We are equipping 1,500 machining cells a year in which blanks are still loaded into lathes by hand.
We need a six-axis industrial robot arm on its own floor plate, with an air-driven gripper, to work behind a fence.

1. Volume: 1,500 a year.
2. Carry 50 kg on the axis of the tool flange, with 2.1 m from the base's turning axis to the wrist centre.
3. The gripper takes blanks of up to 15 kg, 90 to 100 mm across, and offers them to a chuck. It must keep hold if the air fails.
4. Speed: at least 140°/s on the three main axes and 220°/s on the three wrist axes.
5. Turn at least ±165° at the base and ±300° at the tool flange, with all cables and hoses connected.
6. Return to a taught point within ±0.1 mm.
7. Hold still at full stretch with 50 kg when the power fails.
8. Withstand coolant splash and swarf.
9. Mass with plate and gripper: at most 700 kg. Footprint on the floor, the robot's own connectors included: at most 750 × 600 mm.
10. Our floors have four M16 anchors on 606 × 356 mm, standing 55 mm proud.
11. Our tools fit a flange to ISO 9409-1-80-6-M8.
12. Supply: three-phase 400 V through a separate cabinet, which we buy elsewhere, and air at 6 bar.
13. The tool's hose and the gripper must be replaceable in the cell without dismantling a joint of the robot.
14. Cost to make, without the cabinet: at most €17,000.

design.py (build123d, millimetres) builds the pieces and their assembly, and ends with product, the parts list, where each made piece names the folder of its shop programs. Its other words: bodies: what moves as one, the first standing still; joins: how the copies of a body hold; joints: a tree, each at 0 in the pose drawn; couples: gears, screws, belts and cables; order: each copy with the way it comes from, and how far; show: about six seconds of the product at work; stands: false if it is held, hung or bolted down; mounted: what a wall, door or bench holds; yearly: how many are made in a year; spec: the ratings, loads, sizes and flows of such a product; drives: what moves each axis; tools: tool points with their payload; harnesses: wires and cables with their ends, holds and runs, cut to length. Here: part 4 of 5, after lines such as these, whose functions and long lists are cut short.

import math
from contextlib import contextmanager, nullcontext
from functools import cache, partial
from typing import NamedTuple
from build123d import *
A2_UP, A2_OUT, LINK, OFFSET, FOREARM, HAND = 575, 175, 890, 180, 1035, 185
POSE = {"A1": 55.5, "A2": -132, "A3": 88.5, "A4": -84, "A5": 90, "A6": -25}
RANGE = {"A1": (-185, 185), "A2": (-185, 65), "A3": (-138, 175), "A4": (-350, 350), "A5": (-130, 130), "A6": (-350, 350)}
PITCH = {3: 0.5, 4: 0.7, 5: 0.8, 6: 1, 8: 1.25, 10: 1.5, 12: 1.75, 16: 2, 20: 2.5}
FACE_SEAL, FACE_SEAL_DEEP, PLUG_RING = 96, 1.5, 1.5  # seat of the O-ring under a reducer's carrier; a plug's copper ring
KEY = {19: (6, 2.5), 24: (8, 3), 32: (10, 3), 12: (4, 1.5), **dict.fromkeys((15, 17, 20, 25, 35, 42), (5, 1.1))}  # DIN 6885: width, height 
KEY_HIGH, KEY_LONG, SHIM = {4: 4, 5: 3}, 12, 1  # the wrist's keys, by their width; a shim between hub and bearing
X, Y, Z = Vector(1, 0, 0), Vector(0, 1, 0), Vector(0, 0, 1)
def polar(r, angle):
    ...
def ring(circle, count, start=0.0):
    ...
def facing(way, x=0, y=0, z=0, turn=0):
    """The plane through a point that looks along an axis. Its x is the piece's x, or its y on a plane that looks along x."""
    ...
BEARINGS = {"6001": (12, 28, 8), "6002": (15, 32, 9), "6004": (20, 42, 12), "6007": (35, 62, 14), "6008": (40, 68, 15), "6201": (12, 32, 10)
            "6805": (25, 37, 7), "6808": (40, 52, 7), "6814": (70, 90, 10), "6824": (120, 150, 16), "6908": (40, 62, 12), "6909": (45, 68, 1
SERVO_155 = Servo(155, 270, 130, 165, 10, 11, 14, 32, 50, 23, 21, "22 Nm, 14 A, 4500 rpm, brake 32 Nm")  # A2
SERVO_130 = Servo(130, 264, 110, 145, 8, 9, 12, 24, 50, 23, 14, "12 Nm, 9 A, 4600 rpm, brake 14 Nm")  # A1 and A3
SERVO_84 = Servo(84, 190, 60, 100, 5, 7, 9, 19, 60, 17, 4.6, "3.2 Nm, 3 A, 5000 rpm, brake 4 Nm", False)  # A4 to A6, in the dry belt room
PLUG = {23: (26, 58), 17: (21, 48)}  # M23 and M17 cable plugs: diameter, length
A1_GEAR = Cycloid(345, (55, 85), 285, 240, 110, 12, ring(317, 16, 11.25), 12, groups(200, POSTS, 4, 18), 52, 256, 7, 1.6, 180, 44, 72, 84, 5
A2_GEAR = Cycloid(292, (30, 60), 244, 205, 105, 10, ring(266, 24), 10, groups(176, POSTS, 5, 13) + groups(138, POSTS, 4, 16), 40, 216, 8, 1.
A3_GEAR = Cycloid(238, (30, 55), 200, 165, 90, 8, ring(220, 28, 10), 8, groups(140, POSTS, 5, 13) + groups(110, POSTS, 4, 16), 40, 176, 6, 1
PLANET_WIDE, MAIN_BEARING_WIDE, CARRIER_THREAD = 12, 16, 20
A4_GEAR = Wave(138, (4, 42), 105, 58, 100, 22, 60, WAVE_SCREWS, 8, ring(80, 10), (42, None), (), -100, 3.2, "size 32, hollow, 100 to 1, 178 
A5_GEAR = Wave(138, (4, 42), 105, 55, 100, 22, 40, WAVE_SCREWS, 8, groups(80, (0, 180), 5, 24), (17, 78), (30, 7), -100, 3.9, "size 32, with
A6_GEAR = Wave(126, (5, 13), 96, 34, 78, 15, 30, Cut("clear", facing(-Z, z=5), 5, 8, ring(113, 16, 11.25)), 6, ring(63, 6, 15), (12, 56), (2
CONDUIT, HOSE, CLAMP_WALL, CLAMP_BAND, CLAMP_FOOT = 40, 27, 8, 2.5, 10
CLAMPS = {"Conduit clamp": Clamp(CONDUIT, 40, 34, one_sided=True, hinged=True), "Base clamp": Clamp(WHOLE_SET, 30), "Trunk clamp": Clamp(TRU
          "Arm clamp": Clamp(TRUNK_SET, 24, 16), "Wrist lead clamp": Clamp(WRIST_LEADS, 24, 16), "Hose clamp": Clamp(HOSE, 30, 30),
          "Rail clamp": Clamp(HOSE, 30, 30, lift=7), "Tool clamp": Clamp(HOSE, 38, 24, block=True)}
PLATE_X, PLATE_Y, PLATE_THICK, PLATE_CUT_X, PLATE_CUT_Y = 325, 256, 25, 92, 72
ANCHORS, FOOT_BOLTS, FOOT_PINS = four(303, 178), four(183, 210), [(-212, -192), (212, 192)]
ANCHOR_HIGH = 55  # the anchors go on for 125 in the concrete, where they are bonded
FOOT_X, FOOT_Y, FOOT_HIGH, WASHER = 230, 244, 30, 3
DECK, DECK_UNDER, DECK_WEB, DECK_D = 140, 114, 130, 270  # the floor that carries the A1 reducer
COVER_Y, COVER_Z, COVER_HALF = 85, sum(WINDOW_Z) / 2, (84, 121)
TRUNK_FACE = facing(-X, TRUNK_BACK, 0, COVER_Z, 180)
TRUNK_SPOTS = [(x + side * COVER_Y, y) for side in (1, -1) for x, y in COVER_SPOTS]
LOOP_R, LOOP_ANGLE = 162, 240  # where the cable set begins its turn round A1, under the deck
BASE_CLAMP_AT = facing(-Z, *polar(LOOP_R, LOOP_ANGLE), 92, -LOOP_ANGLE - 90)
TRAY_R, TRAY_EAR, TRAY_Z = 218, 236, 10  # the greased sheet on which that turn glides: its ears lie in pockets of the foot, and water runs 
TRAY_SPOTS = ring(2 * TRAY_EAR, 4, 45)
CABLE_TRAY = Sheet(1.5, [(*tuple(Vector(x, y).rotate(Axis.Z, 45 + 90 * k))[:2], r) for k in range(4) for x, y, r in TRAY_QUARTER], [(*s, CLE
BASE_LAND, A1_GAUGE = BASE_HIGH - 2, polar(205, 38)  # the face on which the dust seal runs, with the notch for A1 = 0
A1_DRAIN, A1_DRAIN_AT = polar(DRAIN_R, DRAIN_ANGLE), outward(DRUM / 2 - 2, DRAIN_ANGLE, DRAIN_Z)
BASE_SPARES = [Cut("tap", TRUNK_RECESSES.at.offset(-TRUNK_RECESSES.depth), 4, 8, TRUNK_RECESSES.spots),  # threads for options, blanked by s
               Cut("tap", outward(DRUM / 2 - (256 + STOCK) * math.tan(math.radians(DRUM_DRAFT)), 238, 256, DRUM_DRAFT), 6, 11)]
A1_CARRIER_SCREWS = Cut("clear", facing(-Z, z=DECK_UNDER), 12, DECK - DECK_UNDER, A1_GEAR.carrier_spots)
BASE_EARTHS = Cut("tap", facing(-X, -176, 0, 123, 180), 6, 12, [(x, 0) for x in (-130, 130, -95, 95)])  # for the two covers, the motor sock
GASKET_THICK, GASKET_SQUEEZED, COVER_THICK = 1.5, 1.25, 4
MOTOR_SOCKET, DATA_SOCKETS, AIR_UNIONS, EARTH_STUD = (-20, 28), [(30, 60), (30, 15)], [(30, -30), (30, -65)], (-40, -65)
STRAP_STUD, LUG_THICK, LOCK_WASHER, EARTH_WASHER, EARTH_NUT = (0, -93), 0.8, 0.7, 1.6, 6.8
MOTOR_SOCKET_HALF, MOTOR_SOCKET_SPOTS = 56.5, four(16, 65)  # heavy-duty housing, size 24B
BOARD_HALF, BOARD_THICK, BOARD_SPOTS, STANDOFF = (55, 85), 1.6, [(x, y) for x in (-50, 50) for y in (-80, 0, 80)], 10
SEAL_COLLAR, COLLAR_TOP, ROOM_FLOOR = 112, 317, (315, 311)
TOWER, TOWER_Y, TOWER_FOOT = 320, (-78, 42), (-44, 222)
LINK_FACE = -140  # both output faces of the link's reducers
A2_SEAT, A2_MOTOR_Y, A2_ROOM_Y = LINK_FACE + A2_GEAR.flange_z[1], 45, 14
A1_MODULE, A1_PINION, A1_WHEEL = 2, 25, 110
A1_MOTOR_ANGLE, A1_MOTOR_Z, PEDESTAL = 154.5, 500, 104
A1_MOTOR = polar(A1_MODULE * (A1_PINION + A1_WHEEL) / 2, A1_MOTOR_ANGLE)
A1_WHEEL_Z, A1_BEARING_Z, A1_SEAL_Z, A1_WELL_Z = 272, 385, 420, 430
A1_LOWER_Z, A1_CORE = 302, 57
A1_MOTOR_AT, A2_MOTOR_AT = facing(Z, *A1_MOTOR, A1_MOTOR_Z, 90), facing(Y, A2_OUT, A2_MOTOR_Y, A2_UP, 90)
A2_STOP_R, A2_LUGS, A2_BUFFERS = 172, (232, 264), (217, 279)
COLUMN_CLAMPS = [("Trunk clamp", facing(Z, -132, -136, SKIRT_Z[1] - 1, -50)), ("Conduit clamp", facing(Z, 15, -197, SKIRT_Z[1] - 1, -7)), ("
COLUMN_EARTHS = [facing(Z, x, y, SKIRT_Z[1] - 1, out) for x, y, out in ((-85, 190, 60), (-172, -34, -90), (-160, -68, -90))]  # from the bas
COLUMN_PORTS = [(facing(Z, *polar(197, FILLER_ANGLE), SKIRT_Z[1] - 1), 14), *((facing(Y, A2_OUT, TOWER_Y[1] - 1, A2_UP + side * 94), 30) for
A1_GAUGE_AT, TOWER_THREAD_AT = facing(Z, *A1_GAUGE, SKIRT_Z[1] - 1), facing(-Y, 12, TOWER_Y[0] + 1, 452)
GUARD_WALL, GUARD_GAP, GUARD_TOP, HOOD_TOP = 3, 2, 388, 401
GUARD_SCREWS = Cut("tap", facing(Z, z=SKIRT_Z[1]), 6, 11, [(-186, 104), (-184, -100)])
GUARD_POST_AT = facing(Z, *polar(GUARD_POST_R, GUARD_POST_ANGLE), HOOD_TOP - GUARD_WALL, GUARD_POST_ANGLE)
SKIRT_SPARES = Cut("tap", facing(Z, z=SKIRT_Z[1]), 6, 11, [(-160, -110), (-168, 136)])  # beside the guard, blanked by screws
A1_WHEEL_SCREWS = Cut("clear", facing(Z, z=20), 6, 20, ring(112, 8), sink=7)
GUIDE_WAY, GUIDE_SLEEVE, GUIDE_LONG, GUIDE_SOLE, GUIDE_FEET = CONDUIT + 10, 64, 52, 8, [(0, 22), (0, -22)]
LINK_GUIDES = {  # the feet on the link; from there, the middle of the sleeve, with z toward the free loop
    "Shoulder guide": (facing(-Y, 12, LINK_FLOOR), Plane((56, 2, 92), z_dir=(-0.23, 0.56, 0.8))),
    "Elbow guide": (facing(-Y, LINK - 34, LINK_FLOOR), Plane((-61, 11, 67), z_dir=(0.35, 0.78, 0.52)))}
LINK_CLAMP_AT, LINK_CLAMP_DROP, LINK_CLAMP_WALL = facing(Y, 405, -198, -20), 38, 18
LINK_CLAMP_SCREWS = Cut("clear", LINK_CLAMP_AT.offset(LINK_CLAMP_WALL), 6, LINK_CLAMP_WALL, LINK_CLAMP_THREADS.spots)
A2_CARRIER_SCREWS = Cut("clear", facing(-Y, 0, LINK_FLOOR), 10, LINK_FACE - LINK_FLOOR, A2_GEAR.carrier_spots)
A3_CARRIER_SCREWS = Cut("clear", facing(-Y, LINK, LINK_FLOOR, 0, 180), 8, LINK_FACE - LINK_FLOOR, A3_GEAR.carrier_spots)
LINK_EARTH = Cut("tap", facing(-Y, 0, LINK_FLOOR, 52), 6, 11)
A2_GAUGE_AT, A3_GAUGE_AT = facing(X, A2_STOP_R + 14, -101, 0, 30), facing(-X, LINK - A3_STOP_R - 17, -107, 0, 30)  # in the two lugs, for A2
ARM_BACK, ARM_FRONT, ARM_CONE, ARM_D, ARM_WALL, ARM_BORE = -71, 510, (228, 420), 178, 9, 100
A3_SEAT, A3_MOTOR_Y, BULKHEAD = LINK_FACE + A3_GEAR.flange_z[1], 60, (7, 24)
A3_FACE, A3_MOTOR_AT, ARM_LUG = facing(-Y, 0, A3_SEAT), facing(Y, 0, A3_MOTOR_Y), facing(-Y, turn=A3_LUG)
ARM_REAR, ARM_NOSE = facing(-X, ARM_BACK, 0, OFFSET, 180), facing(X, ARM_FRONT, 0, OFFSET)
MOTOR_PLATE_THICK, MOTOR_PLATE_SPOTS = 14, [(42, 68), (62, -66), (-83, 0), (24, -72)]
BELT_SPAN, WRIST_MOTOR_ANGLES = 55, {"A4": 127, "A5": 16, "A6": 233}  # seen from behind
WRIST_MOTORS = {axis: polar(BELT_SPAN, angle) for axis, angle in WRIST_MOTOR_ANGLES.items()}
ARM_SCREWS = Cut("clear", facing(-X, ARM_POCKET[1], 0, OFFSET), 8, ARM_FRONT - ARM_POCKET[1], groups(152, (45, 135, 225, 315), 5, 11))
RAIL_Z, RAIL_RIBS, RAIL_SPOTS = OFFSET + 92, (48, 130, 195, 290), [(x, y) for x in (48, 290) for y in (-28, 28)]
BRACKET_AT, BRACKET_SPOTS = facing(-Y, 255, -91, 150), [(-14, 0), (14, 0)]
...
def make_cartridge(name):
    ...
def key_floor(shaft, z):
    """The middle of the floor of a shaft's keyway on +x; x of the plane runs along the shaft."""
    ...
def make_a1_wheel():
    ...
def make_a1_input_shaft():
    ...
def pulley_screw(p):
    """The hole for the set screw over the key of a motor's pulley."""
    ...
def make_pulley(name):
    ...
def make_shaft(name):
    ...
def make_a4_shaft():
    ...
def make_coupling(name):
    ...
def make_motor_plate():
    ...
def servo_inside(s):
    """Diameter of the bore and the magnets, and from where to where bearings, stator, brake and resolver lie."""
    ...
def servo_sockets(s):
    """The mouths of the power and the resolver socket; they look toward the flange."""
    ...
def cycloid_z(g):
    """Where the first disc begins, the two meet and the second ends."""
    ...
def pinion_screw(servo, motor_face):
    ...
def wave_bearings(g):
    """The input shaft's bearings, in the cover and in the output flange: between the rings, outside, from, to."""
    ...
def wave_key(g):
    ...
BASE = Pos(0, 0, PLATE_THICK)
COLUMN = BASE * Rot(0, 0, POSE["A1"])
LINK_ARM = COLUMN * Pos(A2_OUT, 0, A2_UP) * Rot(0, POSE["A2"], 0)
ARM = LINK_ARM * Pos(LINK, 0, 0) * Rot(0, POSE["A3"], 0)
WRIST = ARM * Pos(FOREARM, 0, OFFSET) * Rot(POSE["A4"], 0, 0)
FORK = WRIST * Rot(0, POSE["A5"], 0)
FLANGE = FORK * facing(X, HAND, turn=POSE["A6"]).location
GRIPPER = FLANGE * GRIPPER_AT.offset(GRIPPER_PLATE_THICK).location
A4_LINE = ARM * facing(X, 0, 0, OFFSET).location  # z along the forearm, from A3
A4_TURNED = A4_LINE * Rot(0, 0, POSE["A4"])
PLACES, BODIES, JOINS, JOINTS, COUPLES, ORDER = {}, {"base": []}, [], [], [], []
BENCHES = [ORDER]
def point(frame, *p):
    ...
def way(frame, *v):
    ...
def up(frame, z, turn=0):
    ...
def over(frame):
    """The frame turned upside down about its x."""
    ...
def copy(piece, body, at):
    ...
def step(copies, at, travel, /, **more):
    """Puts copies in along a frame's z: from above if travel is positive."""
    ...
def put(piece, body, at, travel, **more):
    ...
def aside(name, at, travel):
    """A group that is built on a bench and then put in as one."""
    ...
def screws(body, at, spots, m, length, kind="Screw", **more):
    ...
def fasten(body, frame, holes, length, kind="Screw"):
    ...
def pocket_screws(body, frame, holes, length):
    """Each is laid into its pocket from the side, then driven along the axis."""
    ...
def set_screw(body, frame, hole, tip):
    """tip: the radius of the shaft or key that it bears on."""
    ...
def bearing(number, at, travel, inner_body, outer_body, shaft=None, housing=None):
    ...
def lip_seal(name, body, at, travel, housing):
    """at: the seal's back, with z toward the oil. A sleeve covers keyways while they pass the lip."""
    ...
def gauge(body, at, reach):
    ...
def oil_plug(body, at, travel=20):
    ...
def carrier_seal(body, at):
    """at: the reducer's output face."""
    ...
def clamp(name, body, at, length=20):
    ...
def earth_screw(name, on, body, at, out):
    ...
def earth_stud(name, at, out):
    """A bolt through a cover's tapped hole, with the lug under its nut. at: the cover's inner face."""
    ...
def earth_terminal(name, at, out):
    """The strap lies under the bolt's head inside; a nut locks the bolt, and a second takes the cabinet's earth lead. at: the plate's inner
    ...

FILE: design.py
def hinge(name, on, moves, at, **more):
    JOINTS.append({"name": name, "type": "hinge", "on": on, "moves": moves, "at": point(at), "axis": way(at), **more})


def main_axis(name, on, moves, at):
    hinge(name, on, moves, at, range=[end - POSE[name] for end in RANGE[name]])


def geared(body, on, at, drive, ratio, between, **more):
    """A body on a hinge of its own name, which follows another joint."""
    hinge(body, on, body, at)
    COUPLES.append({"follows": body, "drive": drive, **({"ratio": ratio} if ratio else {}), "between": between, **more})


def motor(axis, servo, body, at, turn=0):
    """Lays a servo motor on the bench, with its rotor turned so."""
    name, zone = f"Servo {servo.square}", servo_inside(servo)[2]
    parts = [copy(f"{name} housing", body, at), copy(f"{name} rotor", f"{axis} rotor", up(at, 0, turn))]
    sockets = [at * s.location for s in servo_sockets(servo)]
    parts += [copy(f"{name} socket", body, s) for s in sockets]
    parts += [copy(f"{name} {part}", body, at) for part in ("stator", "brake", "resolver")] + [copy(f"{name} bearing", body, up(at, zone[end][0])) for end in ("front", "rear")]
    step(parts + ([copy(f"{name} O-ring", body, up(at, -1.9)), copy(f"{name} shaft seal", body, over(up(at, zone["seal"][1])))] if servo.sealed else []), at, 100)
    plugs = [put(f"M{servo.plug} plug", body, s, 12) for s in sockets]
    MOTORS[axis] = {"by": parts[:2], "ends": [{"on": socket, "drawn": plug, "by": f"M{servo.plug} {pins}", "at": point(s, 0, 0, PLUG[servo.plug][1]), "out": way(s)} for socket, plug, s, pins in zip(parts[2:], plugs, sockets, (6, 9))]}


def motor_screws(servo, body, at, length):
    screws(body, up(at, servo.flange), ring(servo.circle, 4, 45), servo.screw, length)


def cycloid(axis, g, case_body, case_at, carrier_body, at):
    """Puts a cycloidal reducer in: its sun turns three cranks, which carry two discs round the ring of pins."""
    sun_joint, sun = ("A1 sun", "A1 reducer sun-1") if g is A1_GEAR else (f"{axis} rotor", f"{axis} reducer pinion-1")
    name, (low, middle, high) = f"{axis} reducer", cycloid_z(g)
    pin = (at.inverse() * case_at * Pos(X)).position
    phase = g.pins * math.degrees(math.atan2(pin.Y, pin.X))
    case, carrier = copy(f"{name} case", case_body, case_at), copy(f"{name} carrier", carrier_body, at)
    cranks = [up(at * Pos(*s), 0, phase) for s in ring(g.crank_circle, 3)]
    parts = [copy(f"{name} crank", f"{axis} crank {k}", place) for k, place in enumerate(cranks, 1)]
    for k, (z, turn) in enumerate(((low, 0), (middle, 180)), 1):
        parts.append(copy(f"{name} disc", f"{axis} disc {k}", up(at * Pos(*polar(g.throw, phase + turn)), z + 0.5, turn)))
    for k, place in enumerate(cranks, 1):
        geared(f"{axis} crank {k}", carrier_body, up(place, low), sun_joint, -g.pins / sun_ratio(g), [parts[k - 1], sun], unit=True)
    for k, (z, side) in enumerate(((low, 1), (middle, -1)), 1):
        geared(f"{axis} disc {k}", f"{axis} crank 1", cranks[0] * Pos(side * g.throw, 0, z + 5), f"{axis} crank 1", -1, [parts[2 + k], parts[0]], unit=True)
    parts += [copy(f"{name} main bearing", case_body, up(case_at, z)) for z in (low - MAIN_BEARING_WIDE, high)]
    parts += [copy(f"{name} seal", case_body, up(case_at, 7)), copy(f"{name} O-ring", case_body, up(case_at, g.flange_z[1] + 8))]
    step([case, carrier, *parts], at, -130)


def sun_ratio(g):
    return 1 + g.pins * g.planet / (g.crank_circle - g.planet)


def coaxial_motor(axis, g, servo, body, at, motor_face, length):
    with aside(f"{axis} motor", at, 130):
        motor(axis, servo, body, at)
        pinion_at = up(at, LINK_FACE - motor_face)
        pinion = put(f"{axis} reducer pinion", f"{axis} rotor", pinion_at, -50)
        set_screw(f"{axis} rotor", pinion_at, pinion_screw(servo, motor_face), servo.shaft / 2 + KEY[servo.shaft][1])
    motor_screws(servo, body, at, length)
    geared(f"{axis} rotor", body, up(at, 8), axis, sun_ratio(g), [pinion, f"{axis} reducer carrier-1"], unit=True)


def strain_wave(axis, g, case_body, case_at, output_body, output_at, input_body, input_at, travel):
    parts = [copy(f"{axis} unit {part}", body, at) for part, body, at in (("circular spline", case_body, case_at), ("flexspline", output_body, output_at), ("wave generator", input_body, input_at),
                                                                            ("O-ring", case_body, up(case_at, g.flange_z[1] + 1.9)))]
    parts += [copy(f"{axis} unit {part}", body, case_at) for part, body in zip(wave_bearings(g), (case_body, output_body))]
    step(parts, case_at, travel)


def key(body, frame, d, z, endwise=0):
    """endwise: it is first brought so far along the shaft."""
    at = frame * key_floor(d, z).location
    put(f"Key {KEY[d][0]}", body, at, 4, **({"path": [[3 * v for v in way(at)], [endwise * v for v in way(frame)]]} if endwise else {}))


def shim(d, body, at, travel):
    put(f"Shim {d}", body, at, travel)


def press_on(name, body, at, travel, shaft):
    JOINS.append([hub := put(name, body, at, travel), shaft, "press"])
    return hub


def mitre(name, body, at, shaft, key_z):
    """Shim, key and gear."""
    gear = MITRES[name]
    shim(gear.shaft, body, up(at, gear.back), -30)
    key(body, at, gear.shaft, key_z, -30)
    return press_on(name, body, at, -40, shaft)


MOTORS, HOLDS, EARTHS = {}, {}, {}


def build_floor():
    plate = put("Floor plate", "base", Pos(), 50)
    for piece, z in (("Anchor", ANCHOR_HIGH), ("Anchor washer", PLATE_THICK), ("Anchor nut", PLATE_THICK + WASHER)):
        step([copy(piece, "base", Pos(*s, z)) for s in ANCHORS], Pos(), 60)
    for piece, (x, y) in zip(("Foot pin", "Diamond pin"), FOOT_PINS):  # r6 in H7: 0.004 to 0.028 tight
        JOINS.append([put(piece, "base", up(Pos(x, y), PLATE_THICK, math.degrees(math.atan2(y, x))), 30), plate, "press"])


def bolt_down():
    for piece, z in (("Foot washer", FOOT_HIGH), ("Foot bolt", FOOT_HIGH + WASHER)):
        for x, y in FOOT_BOLTS:
            put(piece, "base", BASE * Pos(x, y, z), 0, path=[[0, 0, 60], [0, y, 0]])


def build_base():
    main_axis("A1", "base", "column", up(BASE, DECK + 60))
    wheel_at = up(COLUMN, A1_WHEEL_Z, A1_MOTOR_ANGLE)
    put("Base", "base", BASE, 50)
    put("Guide liner", "base", up(BASE, DECK), 200)
    JOINS.append([put("Guide tube", "base", up(BASE, DECK), 200), "Base-1", "glue"])  # with retaining compound
    carrier_seal("base", up(BASE, DECK))
    put("Drain O-ring", "base", BASE * Pos(*A1_DRAIN, DECK - FACE_SEAL_DEEP / 2), 200)
    put("Taper plug", "base", BASE * A1_DRAIN_AT.location, 20)
    for holes, length in zip(BASE_SPARES, (6, 8)):
        fasten("base", BASE, holes, length)
    with aside("column", BASE, 200):
        put("Column", "column", COLUMN, 50)
        lip_seal("Guide tube seal", "column", over(up(COLUMN, COLLAR_TOP)), 110, "Column-1")  # a stepped mandrel sets its depth
        JOINS.append([put("Dust seal", "column", up(COLUMN, BASE_LAND), -60), "Column-1", "press"])
        with aside("A1 reducer", COLUMN, -100):
            cycloid("A1", A1_GEAR, "column", up(COLUMN, DECK), "base", up(BASE, DECK))
            BENCHES[-1][-1]["put"].append(copy("A1 reducer sun", "A1 sun", up(wheel_at, DECK - A1_WHEEL_Z)))
            put("A1 wheel", "A1 sun", wheel_at, 20)
            fasten("A1 sun", wheel_at, A1_WHEEL_SCREWS, 20)
        screws("column", over(up(COLUMN, DECK + A1_GEAR.flange_z[0])), A1_GEAR.case_spots, 12, 50)
    fasten("base", BASE, A1_CARRIER_SCREWS, 45)
    HOLDS["base"] = clamp("Base clamp", "base", BASE * BASE_CLAMP_AT.location)
    for k, at in enumerate(COLUMN_EARTHS, 1):
        earth_screw(f"column earth {k}", "Column-1", "column", COLUMN * at.location, X)
    gauge("column", COLUMN * A1_GAUGE_AT.location, 43)
    fasten("column", COLUMN, SKIRT_SPARES, 8)
    geared("A1 sun", "column", up(BASE, DECK + 100), "A1", -sun_ratio(A1_GEAR), ["A1 reducer sun-1", "A1 reducer carrier-1"], unit=True)
    shaft_at, motor_at = up(COLUMN * Pos(*A1_MOTOR), 0, A1_MOTOR_ANGLE), COLUMN * A1_MOTOR_AT.location
    with aside("A1 input", shaft_at, 240):
        put("A1 input shaft", "A1 rotor", shaft_at, 50)
        bearing("6908", up(shaft_at, A1_LOWER_Z), 190, "A1 rotor", "column", "A1 input shaft-1")  # both go on warm, clear of the seal's track
        put("A1 spacer", "A1 rotor", shaft_at, 180)
        bearing("6008", up(shaft_at, A1_BEARING_Z), 110, "A1 rotor", "column", "A1 input shaft-1", "Column-1")
        JOINS.append([put("Circlip", "A1 rotor", up(shaft_at, A1_BEARING_Z + BEARINGS["6008"][2] + 0.05), 100), "A1 input shaft-1", "snap"])
    lip_seal("A1 shaft seal", "column", over(up(shaft_at, A1_SEAL_Z + 8)), -90, "Column-1")
    with aside("A1 motor", motor_at, 60):  # shaft and key take a paste against fretting
        motor("A1", SERVO_130, "column", motor_at, A1_MOTOR_ANGLE - 90)
    motor_screws(SERVO_130, "column", motor_at, 25)
    geared("A1 rotor", "column", up(shaft_at, A1_BEARING_Z + 7), "A1", sun_ratio(A1_GEAR) * A1_WHEEL / A1_PINION, ["A1 input shaft-1", "A1 wheel-1"])


def build_shoulder():
    output_at, case_at = LINK_ARM * facing(Y, 0, LINK_FACE).location, COLUMN * facing(Y, A2_OUT, LINK_FACE, A2_UP).location
    main_axis("A2", "column", "link", up(output_at, 60))
    cycloid("A2", A2_GEAR, "column", case_at, "link", output_at)
    screws("column", over(up(case_at, A2_GEAR.flange_z[0])), A2_GEAR.case_spots, 10, 50, "Painted screw")
    for (at, _), travel in zip(COLUMN_PORTS, (20, 20, 100)):
        oil_plug("column", COLUMN * at.location, travel)
    coaxial_motor("A2", A2_GEAR, SERVO_155, "column", COLUMN * A2_MOTOR_AT.location, A2_MOTOR_Y, 30)
    for angle in A2_BUFFERS:
        put("Buffer", "column", COLUMN * facing(-Y, A2_OUT, TOWER_Y[0], A2_UP).location * Pos(*polar(A2_STOP_R, angle)), 60)
    for hold, (name, at) in zip(("trunk", "conduit", "column leads"), COLUMN_CLAMPS):
        HOLDS[hold] = clamp(name, "column", COLUMN * at.location)
    conduit_end = COLUMN * COLUMN_CLAMPS[0][1].location * Pos(30, 2.5, CLAMPS["Trunk clamp"].rise) * Rot(0, 0, 14)
    HOLDS["conduit end"] = {"at": point(conduit_end), "along": way(conduit_end, *X)}
    with aside("link arm", output_at, -80):
        put("Link arm", "link", LINK_ARM, 50)
        for x in (0, LINK):
            carrier_seal("link", output_at * Pos(x, 0))
    fasten("link", LINK_ARM, A2_CARRIER_SCREWS, 35, "Painted screw")

def build_elbow():
    output_at, case_at = LINK_ARM * facing(Y, LINK, LINK_FACE, 0, 180).location, ARM * facing(Y, 0, LINK_FACE).location
    main_axis("A3", "link", "arm", up(output_at, 50))
    with aside("elbow", output_at, 80):
        put("Arm housing", "arm", ARM, 50)
        cycloid("A3", A3_GEAR, "arm", case_at, "link", output_at)
        screws("arm", over(up(case_at, A3_GEAR.flange_z[0])), [(x, -y) for x, y in A3_GEAR.case_spots], 8, 40, "Painted screw")
        for at in A3_BUFFERS:
            put("Flat buffer", "arm", ARM * at.location, 14)
        oil_plug("arm", ARM * A3_PORT[0].location)  # it fills or drains, as the arm is turned
    fasten("link", LINK_ARM, A3_CARRIER_SCREWS, 30, "Painted screw")
    coaxial_motor("A3", A3_GEAR, SERVO_130, "arm", ARM * A3_MOTOR_AT.location, A3_MOTOR_Y, 25)
    COUPLES[-1]["ratio"] *= -1  # this motor rides on the arm that it turns
    at = LINK_ARM * LINK_CLAMP_AT.location  # this clamp comes in by the shoulder's mouth, and is screwed on from outside
    HOLDS["link"] = {"by": put("Link clamp", "link", at, 0, path=[[v * far for v in way(at, *to)] for far, to in ((3, -Z), (LINK_CLAMP_AT.origin.X, -X), (150, -Z))]), "at": point(at, 0, 0, -LINK_CLAMP_DROP), "along": way(at, *X)}
    fasten("link", LINK_ARM, LINK_CLAMP_SCREWS, 30)
    for name, (feet, _) in LINK_GUIDES.items():
        at = LINK_ARM * feet.location
        put(name, "link", at, 150)
        screws("link", up(at, GUIDE_SOLE), GUIDE_FEET, 6, 16)
    for at, reach in ((A2_GAUGE_AT, 39), (A3_GAUGE_AT, 48)):
        gauge("link", LINK_ARM * at.location, reach)
    earth_screw("link earth", "Link arm-1", "link", LINK_ARM * LINK_EARTH.at.location, -Y)
    earth_screw("arm earth", "Arm housing-1", "arm", ARM * ARM_EARTH_AT.location, X)


def cross_shaft(name, shaft_body, body, housing_at, at):
    """A cross shaft with its mitre gear, on two bearings in a flanged housing; a seal keeps the oil from the belt."""
    wide = BEARINGS["6001"][2]
    with aside(name, at, 110):
        housing = put(name, body, housing_at, 50)
        lip_seal("Cross shaft seal", body, over(up(housing_at, MITRE_BACK + 2 * wide)), 25, housing)
        shaft = put("Cross shaft", shaft_body, at, 130)
        for z, travel in ((MITRE_BACK, -40), (CHEEK_FACE - wide, 50)):
            bearing("6001", up(at, z), travel, shaft_body, body, shaft, housing)
        gear = mitre("A6 mitre gear", shaft_body, at, shaft, SHAFTS["Cross shaft"].keys[0])
    fasten(body, housing_at, cartridge(name)[1], 16)
    return gear


def coupling(axis):
    body, s = f"{axis} shaft", SHAFTS[f"{axis} shaft"]
    key(body, A4_TURNED, s.d, s.keys[0])
    press_on(f"{axis} coupling", body, A4_TURNED, -30, f"{body}-1")


def build_wrist():
    """The gears of A5 and of A6 each run in an oil bath. Fixed flanges take sealant and pressed hubs retaining compound, which are not drawn"""
    half_tooth = 180 / MITRES["A6 mitre gear"].teeth
    along = WRIST * facing(X).location
    put("Wrist housing", "wrist", WRIST, 50)
    for at in A5_PORTS:
        oil_plug("wrist", WRIST * at.location)
    with aside("quill", along, -230):
        put("Quill", "wrist", along, 50)
        lip_seal("A5 shaft seal", "wrist", up(along, QUILL_NOSE - 20), 25, "Quill-1")
        put("A5 shaft", "A5 shaft", A4_TURNED, -220)
        for z, travel in ((QUILL_NOSE - BEARINGS["6004"][2], 40), (QUILL_SEAT - 8, -320)):
            bearing("6004", up(along, z), travel, "A5 shaft", "wrist", "A5 shaft-1", "Quill-1")
        collar_at = over(up(along, QUILL_SEAT - 8))
        put("Shaft collar", "A5 shaft", collar_at, 320)
        set_screw("A5 shaft", collar_at, SHAFT_COLLAR_SCREW, SHAFTS["A5 shaft"].d / 2)
        pinion = mitre("A5 mitre pinion", "A5 shaft", over(along), "A5 shaft-1", FOREARM - SHAFTS["A5 shaft"].keys[1])
        # Keys and hubs go on here, in the open: the press bears on the far end of the shaft itself, by a drift through the hub that is there.
        bearing("6804", up(A4_LINE, STEADIES["A5"]), -30, "A5 shaft", "A4 shaft", "A5 shaft-1")
        coupling("A5")
        lip_seal("A6 shaft seal", "A5 shaft", up(along, -MITRES["A5 mitre pinion"].seats[-1][1]), 30, pinion)
        with aside("inner shaft", along, -600):
            bearing("6801", up(A4_LINE, STEADIES["A6"]), -30, "A6 shaft", "A5 shaft", put("A6 shaft", "A6 shaft", A4_TURNED, 50))
            shim(12, "A6 shaft", up(A4_LINE, STEADIES["A6"] - SHIM), -30)  # with the gear's shim at the other end, it holds the shaft both ways
            coupling("A6")
        bearing("6801", up(over(along), MITRE_BACK), -30, "A6 shaft", "A5 shaft", "A6 shaft-1", pinion)
        first = mitre("A6 mitre gear", "A6 shaft", over(along), "A6 shaft-1", FOREARM - SHAFTS["A6 shaft"].keys[1])
    fasten("wrist", along, QUILL_SCREWS, 16)

    case_at, output_at = (frame * facing(Y, 0, A5_FACE).location for frame in (WRIST, FORK))
    input_at = up(case_at, 0, 180 / MITRES["A5 mitre wheel"].teeth)
    main_axis("A5", "wrist", "fork", up(case_at, 13))
    with aside("A5 unit", case_at, -70):
        strain_wave("A5", A5_GEAR, "wrist", case_at, "fork", output_at, "A5 input", input_at, 50)
        mitre("A5 mitre wheel", "A5 input", over(up(input_at, -A5_FACE)), "A5 unit wave generator-1", -A5_FACE - wave_key(A5_GEAR))
    fasten("wrist", case_at, A5_GEAR.case, 40)
    geared("A5 input", "wrist", up(case_at, 50), "A5", A5_GEAR.ratio, ["A5 unit wave generator-1", "A5 unit flexspline-1"], unit=True)
    geared("A5 shaft", "wrist", up(along, -64), "A5 input", -1, ["A5 mitre pinion-1", "A5 mitre wheel-1"])
    step([copy("Fork", "fork", FORK)], FORK * facing(X).location, 160)
    cap_at = FORK * facing(-Y, 0, CAP_SEAT).location
    put("Fork cap", "fork", cap_at, 70)
    fasten("fork", cap_at, CAP_SCREWS, 50, "Painted screw")

    trunnion_at, housing_at = WRIST * facing(Y).location, FORK * facing(Y, CROSS).location
    second = cross_shaft("Trunnion", "cross shaft 1", "wrist", trunnion_at, up(trunnion_at, 0, half_tooth))
    bearing("6814", up(trunnion_at, CHEEK_FACE - BEARINGS["6814"][2]), 50, "wrist", "fork", "Trunnion-1", "Fork-1")
    third = cross_shaft("Cross shaft housing", "cross shaft 2", "fork", housing_at, up(housing_at, 0, half_tooth))
    case_at = FORK * facing(-X, A6_FACE).location
    main_axis("A6", "fork", "flange", up(FLANGE, -FLANGE_THICK - 9))
    with aside("A6 unit", case_at, -70):
        strain_wave("A6", A6_GEAR, "fork", case_at, "flange", over(up(FLANGE, -FLANGE_THICK)), "A6 input", case_at, 50)
        fourth = mitre("A6 mitre gear", "A6 input", over(up(case_at, A6_FACE - CROSS)), "A6 unit wave generator-1", A6_FACE - CROSS - wave_key(A6_GEAR))
    fasten("fork", case_at, A6_GEAR.case, 20, "Painted screw")
    track, idler_at = CHEEK_FACE + BELT_TRACK, FORK * CHEEK.location * Pos(*IDLER)
    shim(12, "cross shaft 1", up(trunnion_at, CHEEK_FACE), 35)
    put("Spacer", "cross shaft 2", up(housing_at, CHEEK_FACE), 35)
    for body, at in (("cross shaft 1", trunnion_at), ("cross shaft 2", housing_at)):
        key(body, up(at, 0, half_tooth), 12, SHAFTS["Cross shaft"].keys[1])
    # Each pulley is drawn on by a stud and nut in its shaft's end thread, and pulled off against that end.
    wheels = [press_on("A6 pulley", "cross shaft 1", over(up(trunnion_at, track + PULLEYS["A6 pulley"].track, half_tooth)), -35, "Cross shaft-1")]
    belt = put("Transfer belt", "fork", FORK * facing(Y, 0, track + 1).location, 30)
    wheels.append(press_on("A6 pulley", "cross shaft 2", up(housing_at, track, half_tooth), 35, "Cross shaft-2"))
    with aside("idler", idler_at * facing(Y).location, 40):
        bearing("6201", up(idler_at, BELT_TRACK + 0.5), 20, "fork", "idler", put("Eccentric", "fork", idler_at, 30))
    fasten("fork", idler_at, ECCENTRIC_SCREW, 25)
    geared("A6 input", "fork", over(up(case_at, 27)), "A6", A6_GEAR.ratio, ["A6 unit wave generator-1", "A6 unit flexspline-1"], unit=True)
    geared("cross shaft 2", "fork", up(housing_at, 98), "A6 input", -1, [third, fourth])
    geared("cross shaft 1", "wrist", up(trunnion_at, 98), "cross shaft 2", None, wheels, belt=belt)
    geared("idler", "fork", up(idler_at, BELT_TRACK + 5), "cross shaft 2", None, ["Bearing 6201 outer ring-1", wheels[1]], belt=belt, crossed=True)  # on the belt's back
    geared("A6 shaft", "wrist", up(along, -36), "cross shaft 1", 1, [first, second])
    put("Belt cover", "fork", FORK * CHEEK.location, 50)
    fasten("fork", FORK * CHEEK.location, BELT_COVER_SCREWS, 16, "Painted screw")
    gauge("fork", FORK * A5_GAUGE_AT.location, 39)
    for at in A6_PORTS:
        put("Taper plug", "fork", FORK * at.location, 20)
    put("Tool flange", "flange", FLANGE, 20)
    fasten("flange", FLANGE, FLANGE_SCREWS, 14)


def build_forearm():
    root_at = up(A4_TURNED, 0, ROOT_TURN)
    case_at, output_at = (over(up(frame, A4_FACE)) for frame in (A4_LINE, root_at))
    main_axis("A4", "arm", "wrist", up(A4_LINE, A4_FACE - 13))
    with aside("forearm", A4_LINE, 110):
        extension = put("Extension", "arm", A4_LINE, 50)
        lip_seal("A4 rear seal", "arm", up(A4_LINE, A4_REAR_BEARING - 10), 190, extension)
        with aside("A4 unit", A4_LINE, 320):
            strain_wave("A4", A4_GEAR, "arm", case_at, "wrist", output_at, "A4 shaft", case_at, 80)
            with aside("A4 input", A4_LINE, -100):
                JOINS.append([put("A4 shaft", "A4 shaft", A4_LINE, 50), "A4 unit wave generator-1", "press"])
                key("A4 shaft", A4_LINE, A4_GEAR.shaft[0], A4_KEY)
                bearing("6909", up(A4_LINE, A4_REAR_BEARING), -160, "A4 shaft", "arm", "A4 shaft-1")  # pressed on here; its outer ring slides into the extension
        fasten("arm", case_at, A4_GEAR.case, 40)
        bearing("6824", up(A4_LINE, A4_MAIN_BEARING), 40, "wrist", "arm", "Wrist root-1", extension)
        lip_seal("A4 seal", "arm", over(up(A4_LINE, A4_GAP - 1)), -20, extension)
        with aside("root", A4_LINE, 100):
            root = put("Wrist root", "wrist", root_at, 20)
            press_on("Seal sleeve", "wrist", root_at, -100, root)
            bearing("6808", up(A4_LINE, A4_FRONT_BEARING), -20, "A4 shaft", "wrist", "A4 shaft-1", root)
        fasten("wrist", root_at, ROOT_SCREWS, 30)
        lip_seal("A4 front seal", "wrist", over(up(A4_LINE, ROOT_WALL)), -160, root)
        with aside("wrist", A4_LINE, 380):
            build_wrist()
        pocket_screws("wrist", root_at, WRIST_SCREWS, 25)
        gauge("arm", A4_LINE * A4_GAUGE_AT.location, 27)
        for at in A4_PORTS:
            oil_plug("arm", A4_LINE * at.location)
    pocket_screws("arm", ARM, ARM_SCREWS, 30)
    geared("A4 shaft", "arm", up(A4_LINE, A4_REAR_BEARING + 6), "A4", A4_GEAR.ratio, ["A4 unit wave generator-1", "A4 unit flexspline-1"], unit=True)


def build_wrist_drive():
    """Motors, belts and drive shafts are put together and tensioned in the open, and go into the arm as one."""
    plate_at, wheels, belts = ARM * ARM_REAR.location, {}, {}
    with aside("wrist drive", plate_at, 620):
        seat = put("Drive housing", "arm", A4_LINE, 50)
        shaft = put("A4 drive shaft", "A4 shaft", A4_LINE, 100)
        for z, travel in zip(DRIVE_BEARINGS, (-50, 450)):
            bearing("6007", up(A4_LINE, z), travel, "A4 shaft", "arm", shaft, seat)
        JOINS.append([put("Drive circlip", "A4 shaft", up(A4_LINE, DRIVE_FRONT + 0.05), 440), shaft, "snap"])
        for axis, name, frame, carried in (("A4", "A4 pulley", A4_LINE, None), ("A5", "A5 pulley", A4_TURNED, ("6805", "A4 shaft")), ("A6", "A6 drive pulley", A4_TURNED, ("6002", "A5 shaft"))):
            body, s, hub_end = f"{axis} shaft", SHAFTS[f"{axis} drive shaft"], BELT_X[axis] + PULLEYS[name].hub[1]
            with aside(f"{axis} drive", A4_LINE, -600) if carried else nullcontext():
                if carried:  # on a bearing in the pulley before
                    shaft = put(f"{axis} drive shaft", body, frame, 50)
                    bearing(carried[0], up(frame, hub_end + SHIM), -40, body, carried[1], shaft, seat)
                shim(s.d, body, up(frame, hub_end), -30)
                key(body, frame, s.d, s.keys[0])
                seat = wheels[axis] = press_on(name, body, up(frame, BELT_X[axis]), -50, shaft)
        for axis, angle in WRIST_MOTOR_ANGLES.items():
            belts[axis] = put("Wrist belt", "arm", up(plate_at, ARM_BACK - BELT_X[axis] - WRIST_BELT - 1, angle), 70, in_place="threaded")  # endless, and worked slack over the pulleys' collars
        with aside("motor plate", plate_at, 80):
            put("Motor plate", "arm", plate_at, 30)
            step([copy("Pillar", "arm", over(plate_at * Pos(*s))) for s in PILLAR_SPOTS], plate_at, -20)
        fasten("arm", A4_LINE, DRIVE_SCREWS, 20)
        for axis, sockets in (("A4", 180), ("A6", 180), ("A5", -90)):
            at, name, spots = up(plate_at * Pos(*WRIST_MOTORS[axis]), MOTOR_PLATE_THICK, sockets), f"{axis} motor pulley", ring(SERVO_84.circle, 4, 45)
            wheel_at = up(at, ARM_BACK - MOTOR_PLATE_THICK - BELT_X[axis] - PULLEYS[name].track)
            with aside(f"{axis} motor", at, 90):
                motor(axis, SERVO_84, "arm", at)
                wheel = put(name, f"{axis} rotor", wheel_at, -65)
                set_screw(f"{axis} rotor", wheel_at, pulley_screw(PULLEYS[name]), SERVO_84.shaft / 2 + KEY[SERVO_84.shaft][1])
            step([copy("Motor washer", "arm", at * Pos(*s, SERVO_84.flange)) for s in spots], at, 20)
            screws("arm", up(at, SERVO_84.flange + 1), spots, SERVO_84.screw, 20)
            geared(f"{axis} rotor", "arm", over(up(at, 8)), f"{axis} shaft", None, [wheel, wheels[axis]], belt=belts[axis])
    fasten("arm", plate_at, MOTOR_PLATE_SCREWS, 20)


def build_gripper():
    put("Tool bracket", "flange", FLANGE, 40)
    plate_at = FLANGE * GRIPPER_AT.location
    put("Gripper plate", "flange", plate_at, 30)
    fasten("flange", plate_at, GRIPPER_PLATE_SCREWS, 30)
    jaws = {"front jaw": GRIPPER, "rear jaw": up(GRIPPER, 0, 180)}
    step([copy("Gripper body", "flange", GRIPPER)] + [copy("Gripper slide", body, at) for body, at in jaws.items()]
         + [copy("Gripper switch", "flange", GRIPPER * Pos(*s)) for s in SWITCH_GROOVES[1::2]], GRIPPER, 40)
    fasten("flange", plate_at, GRIPPER_SCREWS, 30)
    for body, at in jaws.items():
        JOINTS.append({"name": body, "type": "slide", "on": "flange", "moves": body, "at": point(at, 50, 0, SLIDE_Z), "axis": way(at, -1, 0, 0), "range": [0, STROKE]})
        step([copy("Jaw block", body, at)], at * JAW_BLOCK_SCREWS.at.location, 30)
        fasten(body, at, JAW_BLOCK_SCREWS, 50, "Black screw")
    for (body, at), (*blocks, holes, length) in zip(jaws.items(), (("Finger", "Jaw", JAW_SCREWS, 80), ("Short finger", "Pad jaw", PAD_JAW_SCREWS, 55))):
        for block in blocks:
            put(block, body, at, 30)
        fasten(body, at, holes, length, "Black screw")
    for piece, body, seat in (("Grip tip", "front jaw", TIP_AT), ("Rest pad", "front jaw", REST_AT), ("Grip pad", "rear jaw", PAD_AT)):
        put(piece, body, jaws[body] * seat.location, 15)
    for body, stop, length in (("front jaw", JAW_STOP, 12), ("rear jaw", PAD_JAW_STOP, 8)):
        fasten(body, jaws[body], stop, length, "Black screw")
    COUPLES.append({"follows": "rear jaw", "drive": "front jaw", "ratio": 1, "between": ["Gripper slide-2", "Gripper slide-1"], "unit": True})
    put("Blade", "front jaw", GRIPPER * BLADE_AT.location, 20)
    screws("front jaw", up(GRIPPER * BLADE_AT.location, BLADE.t), BLADE_SPOTS, 6, 12)
    HOLDS["tool"] = clamp("Tool clamp", "flange", FLANGE * TOOL_CLAMP_AT.location)


def build_tool():
    put("Centring ring", "flange", FLANGE, 20)
    JOINS.append([put("Tool pin", "flange", FLANGE * Pos(*TOOL_PIN[0], -10), 20), "Tool flange-1", "press"])  # m6 in H7, shut in at both ends
    with aside("gripper", FLANGE, 40):
        build_gripper()
    fasten("flange", FLANGE, TOOL_SCREWS, 30)
    put("Hose guard", "flange", FLANGE * HOSE_GUARD_AT.location, 60)
    fasten("flange", FLANGE * HOSE_GUARD_AT.location, HOSE_GUARD_SCREWS, 14)


PLATE_AT, COVER_AT = (BASE * TRUNK_FACE.location * Pos(side * COVER_Y, 0, GASKET_SQUEEZED) for side in (-1, 1))
BOARD_AT = over(up(COVER_AT, COVER_THICK - STANDOFF))
INTERFACE_AT = ARM * ARM_CLAMPS[1][1].location
INTERFACES = [INTERFACE_AT * INTERFACE_HOLES.at.location * Pos(*s) for s in INTERFACE_HOLES.spots]


def bulkhead(piece, body, at, thick):
    put(piece, body, at, 25)
    put("Panel nut", body, over(up(at, -thick)), 20)


def build_fittings():
    rail_at, bracket_at = up(ARM, RAIL_Z), ARM * SHELF_AT.location
    put("Hose rail", "arm", rail_at, 30)
    screws("arm", up(rail_at, HOSE_RAIL.t), RAIL_SPOTS, 6, 16)
    for hold, x in zip(("rail rear", "rail middle"), RAIL_TIES):
        HOLDS[hold] = {"tie": "Hose rail-1", "at": point(rail_at, x, 0, HOSE_RAIL.t + (HOSE + 1) / 2), "along": way(rail_at, *X)}
    HOLDS["rail front"] = clamp("Rail clamp", "arm", rail_at * Pos(RAIL_CLAMP, 0, HOSE_RAIL.t), CLAMP_FOOT + HOSE_RAIL.t)
    with aside("interface", INTERFACE_AT, 30):
        put("Interface plate", "arm", INTERFACE_AT, 30)
        for piece, at in zip(("M12 socket", "Air union", "Air union"), INTERFACES):
            bulkhead(piece, "arm", at, INTERFACE_THICK)
        HOLDS["interface"] = clamp("Hose clamp", "arm", INTERFACE_AT * INTERFACE_CLAMP.at.location, 16)
    for hold, (name, at), under, length in zip(("arm", "wrist leads"), ARM_CLAMPS, (0, INTERFACE_THICK), (20, 25)):
        HOLDS[hold] = clamp(name, "arm", up(ARM * at.location, under), length)
    gland_at = bracket_at * Pos(*GLAND_AT)
    with aside("gland", ARM * BRACKET_AT.location, 30):
        put("Conduit bracket", "arm", bracket_at, 30)
        HOLDS["gland"] = {"by": put("Conduit gland", "arm", gland_at, -30), "at": point(gland_at, 0, 0, -GLAND_DROP), "along": way(gland_at, *-Y)}
        screws("arm", up(gland_at, CONDUIT_BRACKET.t), GLAND_THREADS.spots, 6, 14)
    fasten("arm", bracket_at, BRACKET_SCREWS, 20)
    put("Cable guard", "column", COLUMN, 0, path=[[0, 0, 15], [120 * v for v in way(COLUMN, *-X)]])
    screws("column", up(COLUMN * GUARD_SCREWS.at.location, GUARD_WALL), GUARD_SCREWS.spots, 6, 12)
    screws("column", up(COLUMN * GUARD_POST_AT.location, GUARD_WALL), [(0, 0)], 6, 12)
    for k, spot in enumerate(BASE_EARTHS.spots, 1):
        earth_screw(f"base earth {k}", "Base-1", "base", BASE * BASE_EARTHS.at.location * Pos(*spot), -Y)
    put("Gasket", "base", BASE * TRUNK_FACE.location, 20)
    with aside("connector plate", PLATE_AT, 45):
        put("Connector plate", "base", PLATE_AT, 20)
        put("Motor socket", "base", PLATE_AT * Pos(*MOTOR_SOCKET, COVER_THICK), 30)
        screws("base", PLATE_AT * Pos(*MOTOR_SOCKET, COVER_THICK + 5), MOTOR_SOCKET_SPOTS, 4, 10)
        for piece, spots in (("M12 socket", DATA_SOCKETS), ("Air union", AIR_UNIONS)):
            for spot in spots:
                bulkhead(piece, "base", PLATE_AT * Pos(*spot, COVER_THICK), COVER_THICK)
        earth_terminal("cover earth 1", over(PLATE_AT * Pos(*EARTH_STUD)), X)
    with aside("board cover", COVER_AT, 45):
        cover = put("Board cover", "base", COVER_AT, 20)
        earth_stud("cover earth 2", over(COVER_AT * Pos(*STRAP_STUD)), X)
        JOINS.extend([put("Standoff", "base", BOARD_AT * Pos(*s, -STANDOFF), -15), cover, "press"] for s in BOARD_SPOTS)
        put("Resolver board", "base", BOARD_AT, 20)
        screws("base", up(BOARD_AT, BOARD_THICK), BOARD_SPOTS, 3, 6)
    screws("base", up(BASE * TRUNK_FACE.location, GASKET_SQUEEZED + COVER_THICK), TRUNK_SPOTS, 6, 14)
    tray_at = over(up(BASE, TRAY_Z))
    put("Cable tray", "base", tray_at, 20)
    screws("base", up(tray_at, CABLE_TRAY.t), TRAY_SPOTS, 6, 10)


build_floor()
with aside("robot", BASE, 60):  # it is built and wired on a stand, where the base is open from below
    build_base()
    build_shoulder()
    build_elbow()
    build_forearm()
    build_wrist_drive()
    build_tool()
    build_fittings()
bolt_down()


# ================================================================ wiring
# The cabinet is left out: it holds the fuses, the six inverters, the brake outputs and the stop circuit, which cuts inverters and brake outputs.
#   400 V three-phase, one inverter a motor   motor socket   A1 9 A, A2 14 A, A3 9 A (peaks of 24, 35 and 21) on contacts of 40 A; A4 to A6 3 A (6) on 16 A; sheathed and screened
#   24 V for the brakes, 1 A each             motor socket   a screened pair a motor; without it the springs close the brakes
#   24 V, 0.5 A, and RS-422                   M12 socket-2   resolver board, which makes 12 V and 3.3 V and serves six resolvers and Pt1000
#   24 V, 0.1 A, and two inputs               M12 socket-3   the gripper's position switches, by M12 socket-1 on the arm and a plug pair at the tool
#   protective earth                          earth stud     a strap to the base; from there to the board cover, the motor socket's frame and the column, and on to link and arm, each on its own screw
#                                             motor socket   the frame's leading earth contact; its earth bar has a terminal for each motor's earth core
#   air, 6 bar, from the cell's valve         air unions     opens and shuts the gripper, by two more unions on the arm
DATA_NETS = ("+24V", "GND", "TX+", "TX-", "RX+", "RX-")
SWITCH_NETS = ("TOOL+24V", "JAWS_OPEN", "TOOL_0V", "JAWS_SHUT")
CORE_COLOURS = ("white", "brown", "green", "yellow", "grey", "pink", "blue", "red", "black")  # DIN 47100
PHASE_CONTACTS, BRAKE_CONTACT = (1, 5, 9, 13, 17, 21), 33  # in the motor socket's modules
PHASES = {"A1": (2.5, 9), "A2": (4, 14), "A3": (2, 9), "A4": (0.75, 3), "A5": (0.75, 3), "A6": (0.75, 3)}  # mm2, A
# Every cable that moves has wrapped screens, slip tapes and a PUR sheath, in the high-torsion grade for 720 degrees a metre each way.
# A1 to A3 have a cable for each phase, so that none is stiffer than those of the wrist.
MOTOR_CABLES = {"1x4": 6.2, "1x2.5": 5.4, "1x2": 4.9, "2x0.25": 4.8, "4G0.75+2x0.5": 7.4}  # across the sheath
RESOLVER_CABLE = 5.4  # the bare drain wire lies between the pairs


def resolver_nets(axis):
    """Four pairs, and the drain wire of their screen."""
    return "EXC+", "EXC-", f"{axis}_SIN+", f"{axis}_SIN-", f"{axis}_COS+", f"{axis}_COS-", f"{axis}_TEMP", "GND", "SCREEN"


def earth_wire(start, end, mm2):
    return ["PE", start, end, f"{mm2} mm2 flex 600 V green-yellow", 0]

def motor_feed(k, axis):
    """A motor's cables, and its earth wire if that runs beside them. The screens are clamped all round in the plug's gland and on the socket's earth bar; the plug's third contact is its leading earth."""
    mm2, amps = PHASES[axis]
    phases = [[f"{axis}_{phase}", str(PHASE_CONTACTS[k] + n), pin, colour, amps] for n, (phase, pin, colour) in enumerate(zip("UVW", "126", ("brown", "black", "grey")))]
    brake = [[f"{axis}_BRAKE{pole}", str(BRAKE_CONTACT + 2 * k + n), pin, f"{colour} {0.5 if axis in WRIST_MOTORS else 0.25} mm2", 1] for n, (pole, pin, colour) in enumerate(zip("+-", "45", ("red", "blue")))]
    if axis in WRIST_MOTORS:
        cables, wires = [(f"4G{mm2}+2x0.5", [*phases, ["PE", f"PE{k + 1}", "3", "green-yellow", 0], *brake])], []
    else:
        cables, wires = [*((f"1x{mm2}", [core]) for core in phases), ("2x0.25", brake)], [earth_wire(f"power.PE{k + 1}", f"{axis} power.3", mm2)]
    return [{"kind": f"{size} screened robot cable for torsion, 600 V, black PUR sheath", "d": MOTOR_CABLES[size], "from": "power", "to": f"{axis} power", "cores": cores} for size, cores in cables], wires


def cable(kind, start, end, nets):
    return {"kind": kind, "from": start, "to": end, "cores": [[net, str(pin), str(pin), colour, 0.1] for pin, (net, colour) in enumerate(zip(nets, CORE_COLOURS), 1)]}


def hoses(start, end):
    return [{"kind": "light blue PU hose 6x4", "d": 6, "from": f"{start} {k}", "to": f"{end} {k}"} for k in (1, 2)]


def interface(k, z):
    return {"at": point(INTERFACES[k], 0, 0, z), "out": way(INTERFACES[k], 0, 0, z)}


def behind_plate(spot, depth):
    return {"at": point(PLATE_AT, *spot, COVER_THICK - depth), "out": way(PLATE_AT, 0, 0, -1)}


def gripper_port(x, y, z):
    return {"on": "Gripper body-1", "at": point(GRIPPER, x + 16 + z - AIR_PORTS[0][2], y, z - 16), "out": way(GRIPPER, 0, 0, -1)}


def led(frame, *points):
    return [point(frame, *p) for p in points]


ENDS = {"power": {"on": "Connector plate-1", "drawn": "Motor socket-1", "by": "heavy-duty 44", "amps": 40, "fitted_in_place": True, **behind_plate(MOTOR_SOCKET, 18)},
        **{name: {"on": "Connector plate-1", "drawn": f"M12 socket-{k}", "by": "M12 8", "keyed": "coded insert, labelled", "fitted_in_place": True, **behind_plate(spot, 15)} for k, (name, spot) in enumerate(zip(("data", "signals"), DATA_SOCKETS), 2)},
        **{f"air {k}": {"on": f"Air union-{k + 2}", "by": "fitting", **behind_plate(spot, 15)} for k, spot in enumerate(AIR_UNIONS, 1)},
        **{f"arm air {k}": {"on": f"Air union-{k}", "by": "fitting", **interface(k, -15)} for k in (1, 2)},
        "arm signals": {"on": "Interface plate-1", "drawn": "M12 socket-1", "by": "M12 8", "keyed": "coded insert, labelled", "fitted_in_place": True, **interface(0, -15)},
        **{name: EARTHS[name] for name in ("base earth 3", "base earth 4", "column earth 1", "column earth 2", "column earth 3", "link earth", "arm earth")}, "board": {"board": "Resolver board-1", "ref": "J7"},
        **{f"{axis} input": {"board": "Resolver board-1", "ref": f"J{k}", "fitted_in_place": True, "keyed": "labelled, and cut to reach its own socket"} for k, axis in enumerate(POSE, 1)},
        **{f"{axis} {kind}": {**end, "keyed": "coded insert, labelled", "fitted_in_place": True} for axis in POSE for kind, end in zip(("power", "resolver"), MOTORS[axis]["ends"])}}


def run(start, length, end, *points, cover=None):
    return {"via": [start, length, *points, end], **({"cover": cover} if cover else {})}


def motor_runs(start, lengths, axis, *points):
    return [run(start, lengths[0], f"{axis} power", *points, cover=None if axis in WRIST_MOTORS else "sleeve"), run(start, lengths[1], f"{axis} resolver", *points)]


def loop_round_a1(*rows):
    """Points (radius, height) at every eighth of a turn, from the base clamp on."""
    return led(BASE, *((*polar(r, LOOP_ANGLE + 45 * k), z) for k, (r, z) in enumerate(rows, 1)))


A1_LOOP = loop_round_a1((165, 56), (165, 42), (165, 30), (165, 26), (156, 26), (100, 38), (32, 88))
SHOULDER_LOOP = [(-125, -254, 186), (-123, -301, 147), (-91, -338, 110), (-40, -349, 79), (12, -332, 53), (51, -292, 28), (71, -243, -4), (108, -208, -35), (166, -198, -53), (227, -205, -53), (286, -218, -41)]
ELBOW_LOOP = [(560, -218, -28), (638, -208, -31), (716, -203, -29), (787, -217, -4), (822, -263, 48), (872, -321, 61), (924, -368, 30), (964, -387, -34), (984, -373, -108), (986, -331, -174),
              (978, -271, -223), (966, -200, -252)]
RUNS = [run("base", 392, "power", cover="braid"), run("power", 150, "base earth 3"), run("base", 140, "base earth 4"), run("base", 325, "signals"), run("base", 310, "air 1"), run("base", 305, "air 2"),
        *(run("base", length, f"{axis} input") for axis, length in zip(POSE, (240, 232, 228, 240, 228, 222))),
        # The cables lie loose and greased in a turn round A1, which winds up and opens like a clock spring, and then rise through the liner.
        run("base", 1320, "column leads", *A1_LOOP, *led(BASE, (9, -12, 165)), *led(COLUMN, (2, -15, 260), (-4, 20, 344), (-16, 110, 368))),
        *motor_runs("column leads", (450, 455), "A1", *led(COLUMN, (-75, 255, 355), (-140, 190, 385), (-135, 150, 480))),
        *motor_runs("column leads", (540, 520), "A2", *led(COLUMN, (45, 264, 355), (115, 195, 360), (150, 140, 415), (168, 165, 470))),
        run("column leads", 100, "column earth 1"),
        run("base", 1390, "trunk", *A1_LOOP, *led(BASE, (10, -6, 165)), *led(COLUMN, (13, 2, 260), (-26, 7, 350), (-114, -21, 375), (-149, -80, 358))),
        run("trunk", 120, "column earth 2"), run("trunk", 82, "column earth 3"), run("trunk", 30, "conduit end"), run("conduit end", 133, "conduit", cover="conduit 30"),
        # The conduit crosses A2 and A3 in free loops, and runs through the hollow link between them.
        run("conduit", 855, "link", *led(LINK_ARM, *SHOULDER_LOOP), cover="conduit 30"), run("link", 1105, "gland", *led(LINK_ARM, *ELBOW_LOOP), cover="conduit 30"),
        run("link", 490, "link earth", *led(LINK_ARM, (330, -215, 35), (200, -195, 62), (70, -190, 62), (15, -185, 54))),
        run("gland", 385, "arm", *led(ARM, (276, -30, 64), (296, 55, 72), (306, 110, 120), (275, 119, 172)), cover="sleeve"),
        *motor_runs("arm", (325, 300), "A3", *led(ARM, (105, 112, 130), (83, 95, 55))),
        run("arm", 207, "wrist leads", cover="sleeve"),
        *motor_runs("wrist leads", (205, 212), "A4"), *motor_runs("wrist leads", (212, 205), "A6"),
        *motor_runs("wrist leads", (405, 405), "A5", *led(ARM, (-110, 105, 100), (-120, 30, 76), (-115, -45, 100))),
        run("arm", 98, "arm earth"), run("arm", 135, "arm signals"), run("arm", 124, "arm air 1"), run("arm", 153, "arm air 2")]
TOOL_PLUG_AT = FLANGE * Plane((148, -10, 78), Y, (1, 0, 0.4)).location
TOOL_ENDS = {"hose signals": {"on": "M12 socket-1", "by": "M12 8", **interface(0, 12)}, **{f"hose air {k}": {"on": f"Air union-{k}", "by": "fitting", **interface(k, 12)} for k in (1, 2)},
             **{f"port {k}": {"by": "fitting", **gripper_port(*port_)} for k, port_ in enumerate(AIR_PORTS, 1)},
             "tool socket": {"by": "M8 4", "body": "flange", "mates": "Gripper lead.tool plug", "at": point(TOOL_PLUG_AT), "out": way(over(TOOL_PLUG_AT))}}
TOOL_HOLDS = {name: HOLDS.pop(name) for name in ("interface", "rail rear", "rail middle", "rail front", "tool")}
WRIST_LOOP = [(475, 30, 315), (610, 130, 295), (865, 310, 270), (1020, 370, 285), (1165, 365, 320), (1290, 275, 345), (1345, 130, 350), (1315, -20, 325), (1220, -140, 265), (1105, -220, 190)]
TOOL_RUNS = [run("hose signals", 90, "interface"), run("hose air 1", 135, "interface"), run("hose air 2", 135, "interface"),
             run("interface", 416, "rail rear", *led(ARM, (-102, 112, 250), (-88, 55, 284), (0, 16, 302), (70, 3, 298)), cover="conduit 20"),
             run("rail rear", 65, "rail middle", cover="conduit 20"), run("rail middle", 110, "rail front", cover="conduit 20"),
             run("rail front", 1910, "tool", *led(ARM, *WRIST_LOOP), cover="conduit 20"),  # it arches over the wrist, with its slack for the whole range on the far side
             run("tool", 120, "port 1"), run("tool", 125, "port 2"), run("tool", 44, "tool socket")]
LEAD_ENDS = {"tool plug": {"by": "M8 4", "body": "flange", "mates": "Tool hose.tool socket", "at": point(TOOL_PLUG_AT), "out": way(TOOL_PLUG_AT)}, "switches": {"by": "lead", **gripper_port(*GRIPPER_SOCKET)}}
FEED_CABLES, FEED_EARTHS = (sum(lists, []) for lists in zip(*(motor_feed(k, axis) for k, axis in enumerate(POSE))))
BONDS = [("power.PE", "base earth 3.1", 6), ("base earth 4.1", "column earth 1.1", 4), ("column earth 2.1", "link earth.1", 2.5), ("column earth 3.1", "arm earth.1", 2.5)]
DATA_ENDS = {name: ENDS.pop(name) for name in ("data", "board")}
HARNESSES = [{"name": "Cable set", "after": "Gasket-1", "ends": ENDS, "holds": HOLDS, "runs": RUNS,
              "wires": [*FEED_EARTHS, *(earth_wire(*bond) for bond in BONDS)],
              "cables": [*FEED_CABLES,
                         *(cable("8x0.14 screened robot cable for torsion, twisted pairs and drain wire", f"{axis} input", f"{axis} resolver", resolver_nets(axis)) | {"d": RESOLVER_CABLE} for axis in POSE),
                         cable("4x0.14 screened robot cable for torsion", "signals", "arm signals", SWITCH_NETS), *hoses("air", "arm air")]},
             {"name": "Tool hose", "ends": TOOL_ENDS, "holds": TOOL_HOLDS, "runs": TOOL_RUNS, "cables": [cable("4x0.25 robot cable", "hose signals", "tool socket", SWITCH_NETS), *hoses("hose air", "port")]},
             {"name": "Gripper lead", "ends": LEAD_ENDS, "holds": {}, "runs": [run("tool plug", 44, "switches")], "cables": [cable("4x0.14 robot cable", "tool plug", "switches", SWITCH_NETS)]},
             {"name": "Data lead", "after": "Gasket-1", "ends": DATA_ENDS, "holds": {}, "runs": [run("data", 175, "board")], "cables": [cable("6x0.25 screened cable, twisted pairs", "data", "board", DATA_NETS)]}]
for k, (length, size) in enumerate(((150, 6), (160, 4)), 1):
    lugs = f"cover earth {k}", f"base earth {k}"
    HARNESSES.append({"name": f"Earth strap {k}", "after": "Gasket-1", "ends": {lug: EARTHS[lug] for lug in lugs}, "holds": {}, "runs": [run(lugs[0], length, lugs[1])],
                      "wires": [earth_wire(*(f"{lug}.1" for lug in lugs), size)]})

# ================================================================ list of pieces
ORANGE, BLACK, BRONZE = "#f4500a paint", "#1c1c1e paint", "#a89c74 anodised"
IRON, CAST_ALU, ALU, ALLOY, MILD = "ductile iron", "aluminium A356", "aluminium 6061-T6", "alloy steel 42CrMo4", "mild steel S235"
PIECES, MAKERS = {}, {}


def made(name, material, finish, maker, *sizes):
    PIECES[name], MAKERS[name] = {"folder": name.lower().replace(" ", "_"), "material": material, "finish": finish}, partial(maker, *sizes)


def bought(name, sold_as, maker, *sizes, **facts):
    PIECES[name], MAKERS[name] = {"bought": sold_as, **facts}, partial(maker, *sizes)


def thread(male, d, z0, z1, pitch=None, at=Pos()):
    return {"male": male, "d": d, "pitch": pitch or PITCH[d], "from": point(at, 0, 0, z0), "to": point(at, 0, 0, z1)}


def tapped(c):
    return [thread(False, c.d, 0, -c.depth, c.pitch, c.at.location * Pos(*s)) for s in c.spots]


def unit(name, sold_as, kg, *parts):
    """The parts of a bought unit: name, share of its mass, finish, threads, function and sizes."""
    for part, share, finish, threads, maker, *sizes in parts:
        material = {"black rubber": "rubber FKM", BLACK: "aluminium", BRONZE: "aluminium"}.get(finish, "steel")
        bought(f"{name} {part}", sold_as, maker, *sizes, material=material, finish=finish, grams=round(1000 * kg * share), **({"threads": threads} if threads else {}))


made("Floor plate", MILD, "#333032 paint", make_floor_plate)
made("Base", IRON, BLACK, make_base)
made("Column", IRON, ORANGE, make_column)
made("Link arm", IRON, ORANGE, make_link_arm)
made("Arm housing", CAST_ALU, ORANGE, make_arm_housing)
made("Extension", CAST_ALU, ORANGE, make_extension)
made("Wrist root", ALU, ORANGE, make_wrist_root)
made("Wrist housing", CAST_ALU, ORANGE, make_wrist_housing)
made("Fork", CAST_ALU, ORANGE, make_fork)
made("Belt cover", CAST_ALU, ORANGE, make_belt_cover)
made("Fork cap", "steel C45", ORANGE, make_fork_cap)
made("Motor plate", ALU, ORANGE, make_motor_plate)
made("Guide tube", "stainless steel 420", "stainless steel", make_guide_tube)
made("Guide liner", "acetal (POM)", "black plastic", make_guide_liner)
made("Drive housing", "steel C45", "steel", make_drive_housing)
made("A4 shaft", ALLOY, "steel", make_a4_shaft)
made("A1 wheel", ALLOY, "steel", make_a1_wheel)
made("A1 input shaft", ALLOY, "steel", make_a1_input_shaft)
made("A1 spacer", "steel C45", "steel", make_a1_spacer)
made("Seal sleeve", "stainless steel 420", "stainless steel", make_seal_sleeve)
made("Quill", ALU, "aluminium", make_quill)
made("Shaft collar", "steel C45", "steel", make_shaft_collar)
made("Eccentric", "steel C45", "steel", make_eccentric)
made("Tool flange", ALLOY, "nickel", make_tool_flange)
for member, s in SHAFTS.items():  # seals run on those of the wrist
    made(member, "steel C45" if s.spline else "hardened shaft steel", "steel", make_shaft, member)
for family, function in ((PULLEYS, make_pulley), (COUPLINGS, make_coupling), (CARTRIDGES, make_cartridge)):
    for member in family:
        made(member, "steel C45", "steel", function, member)
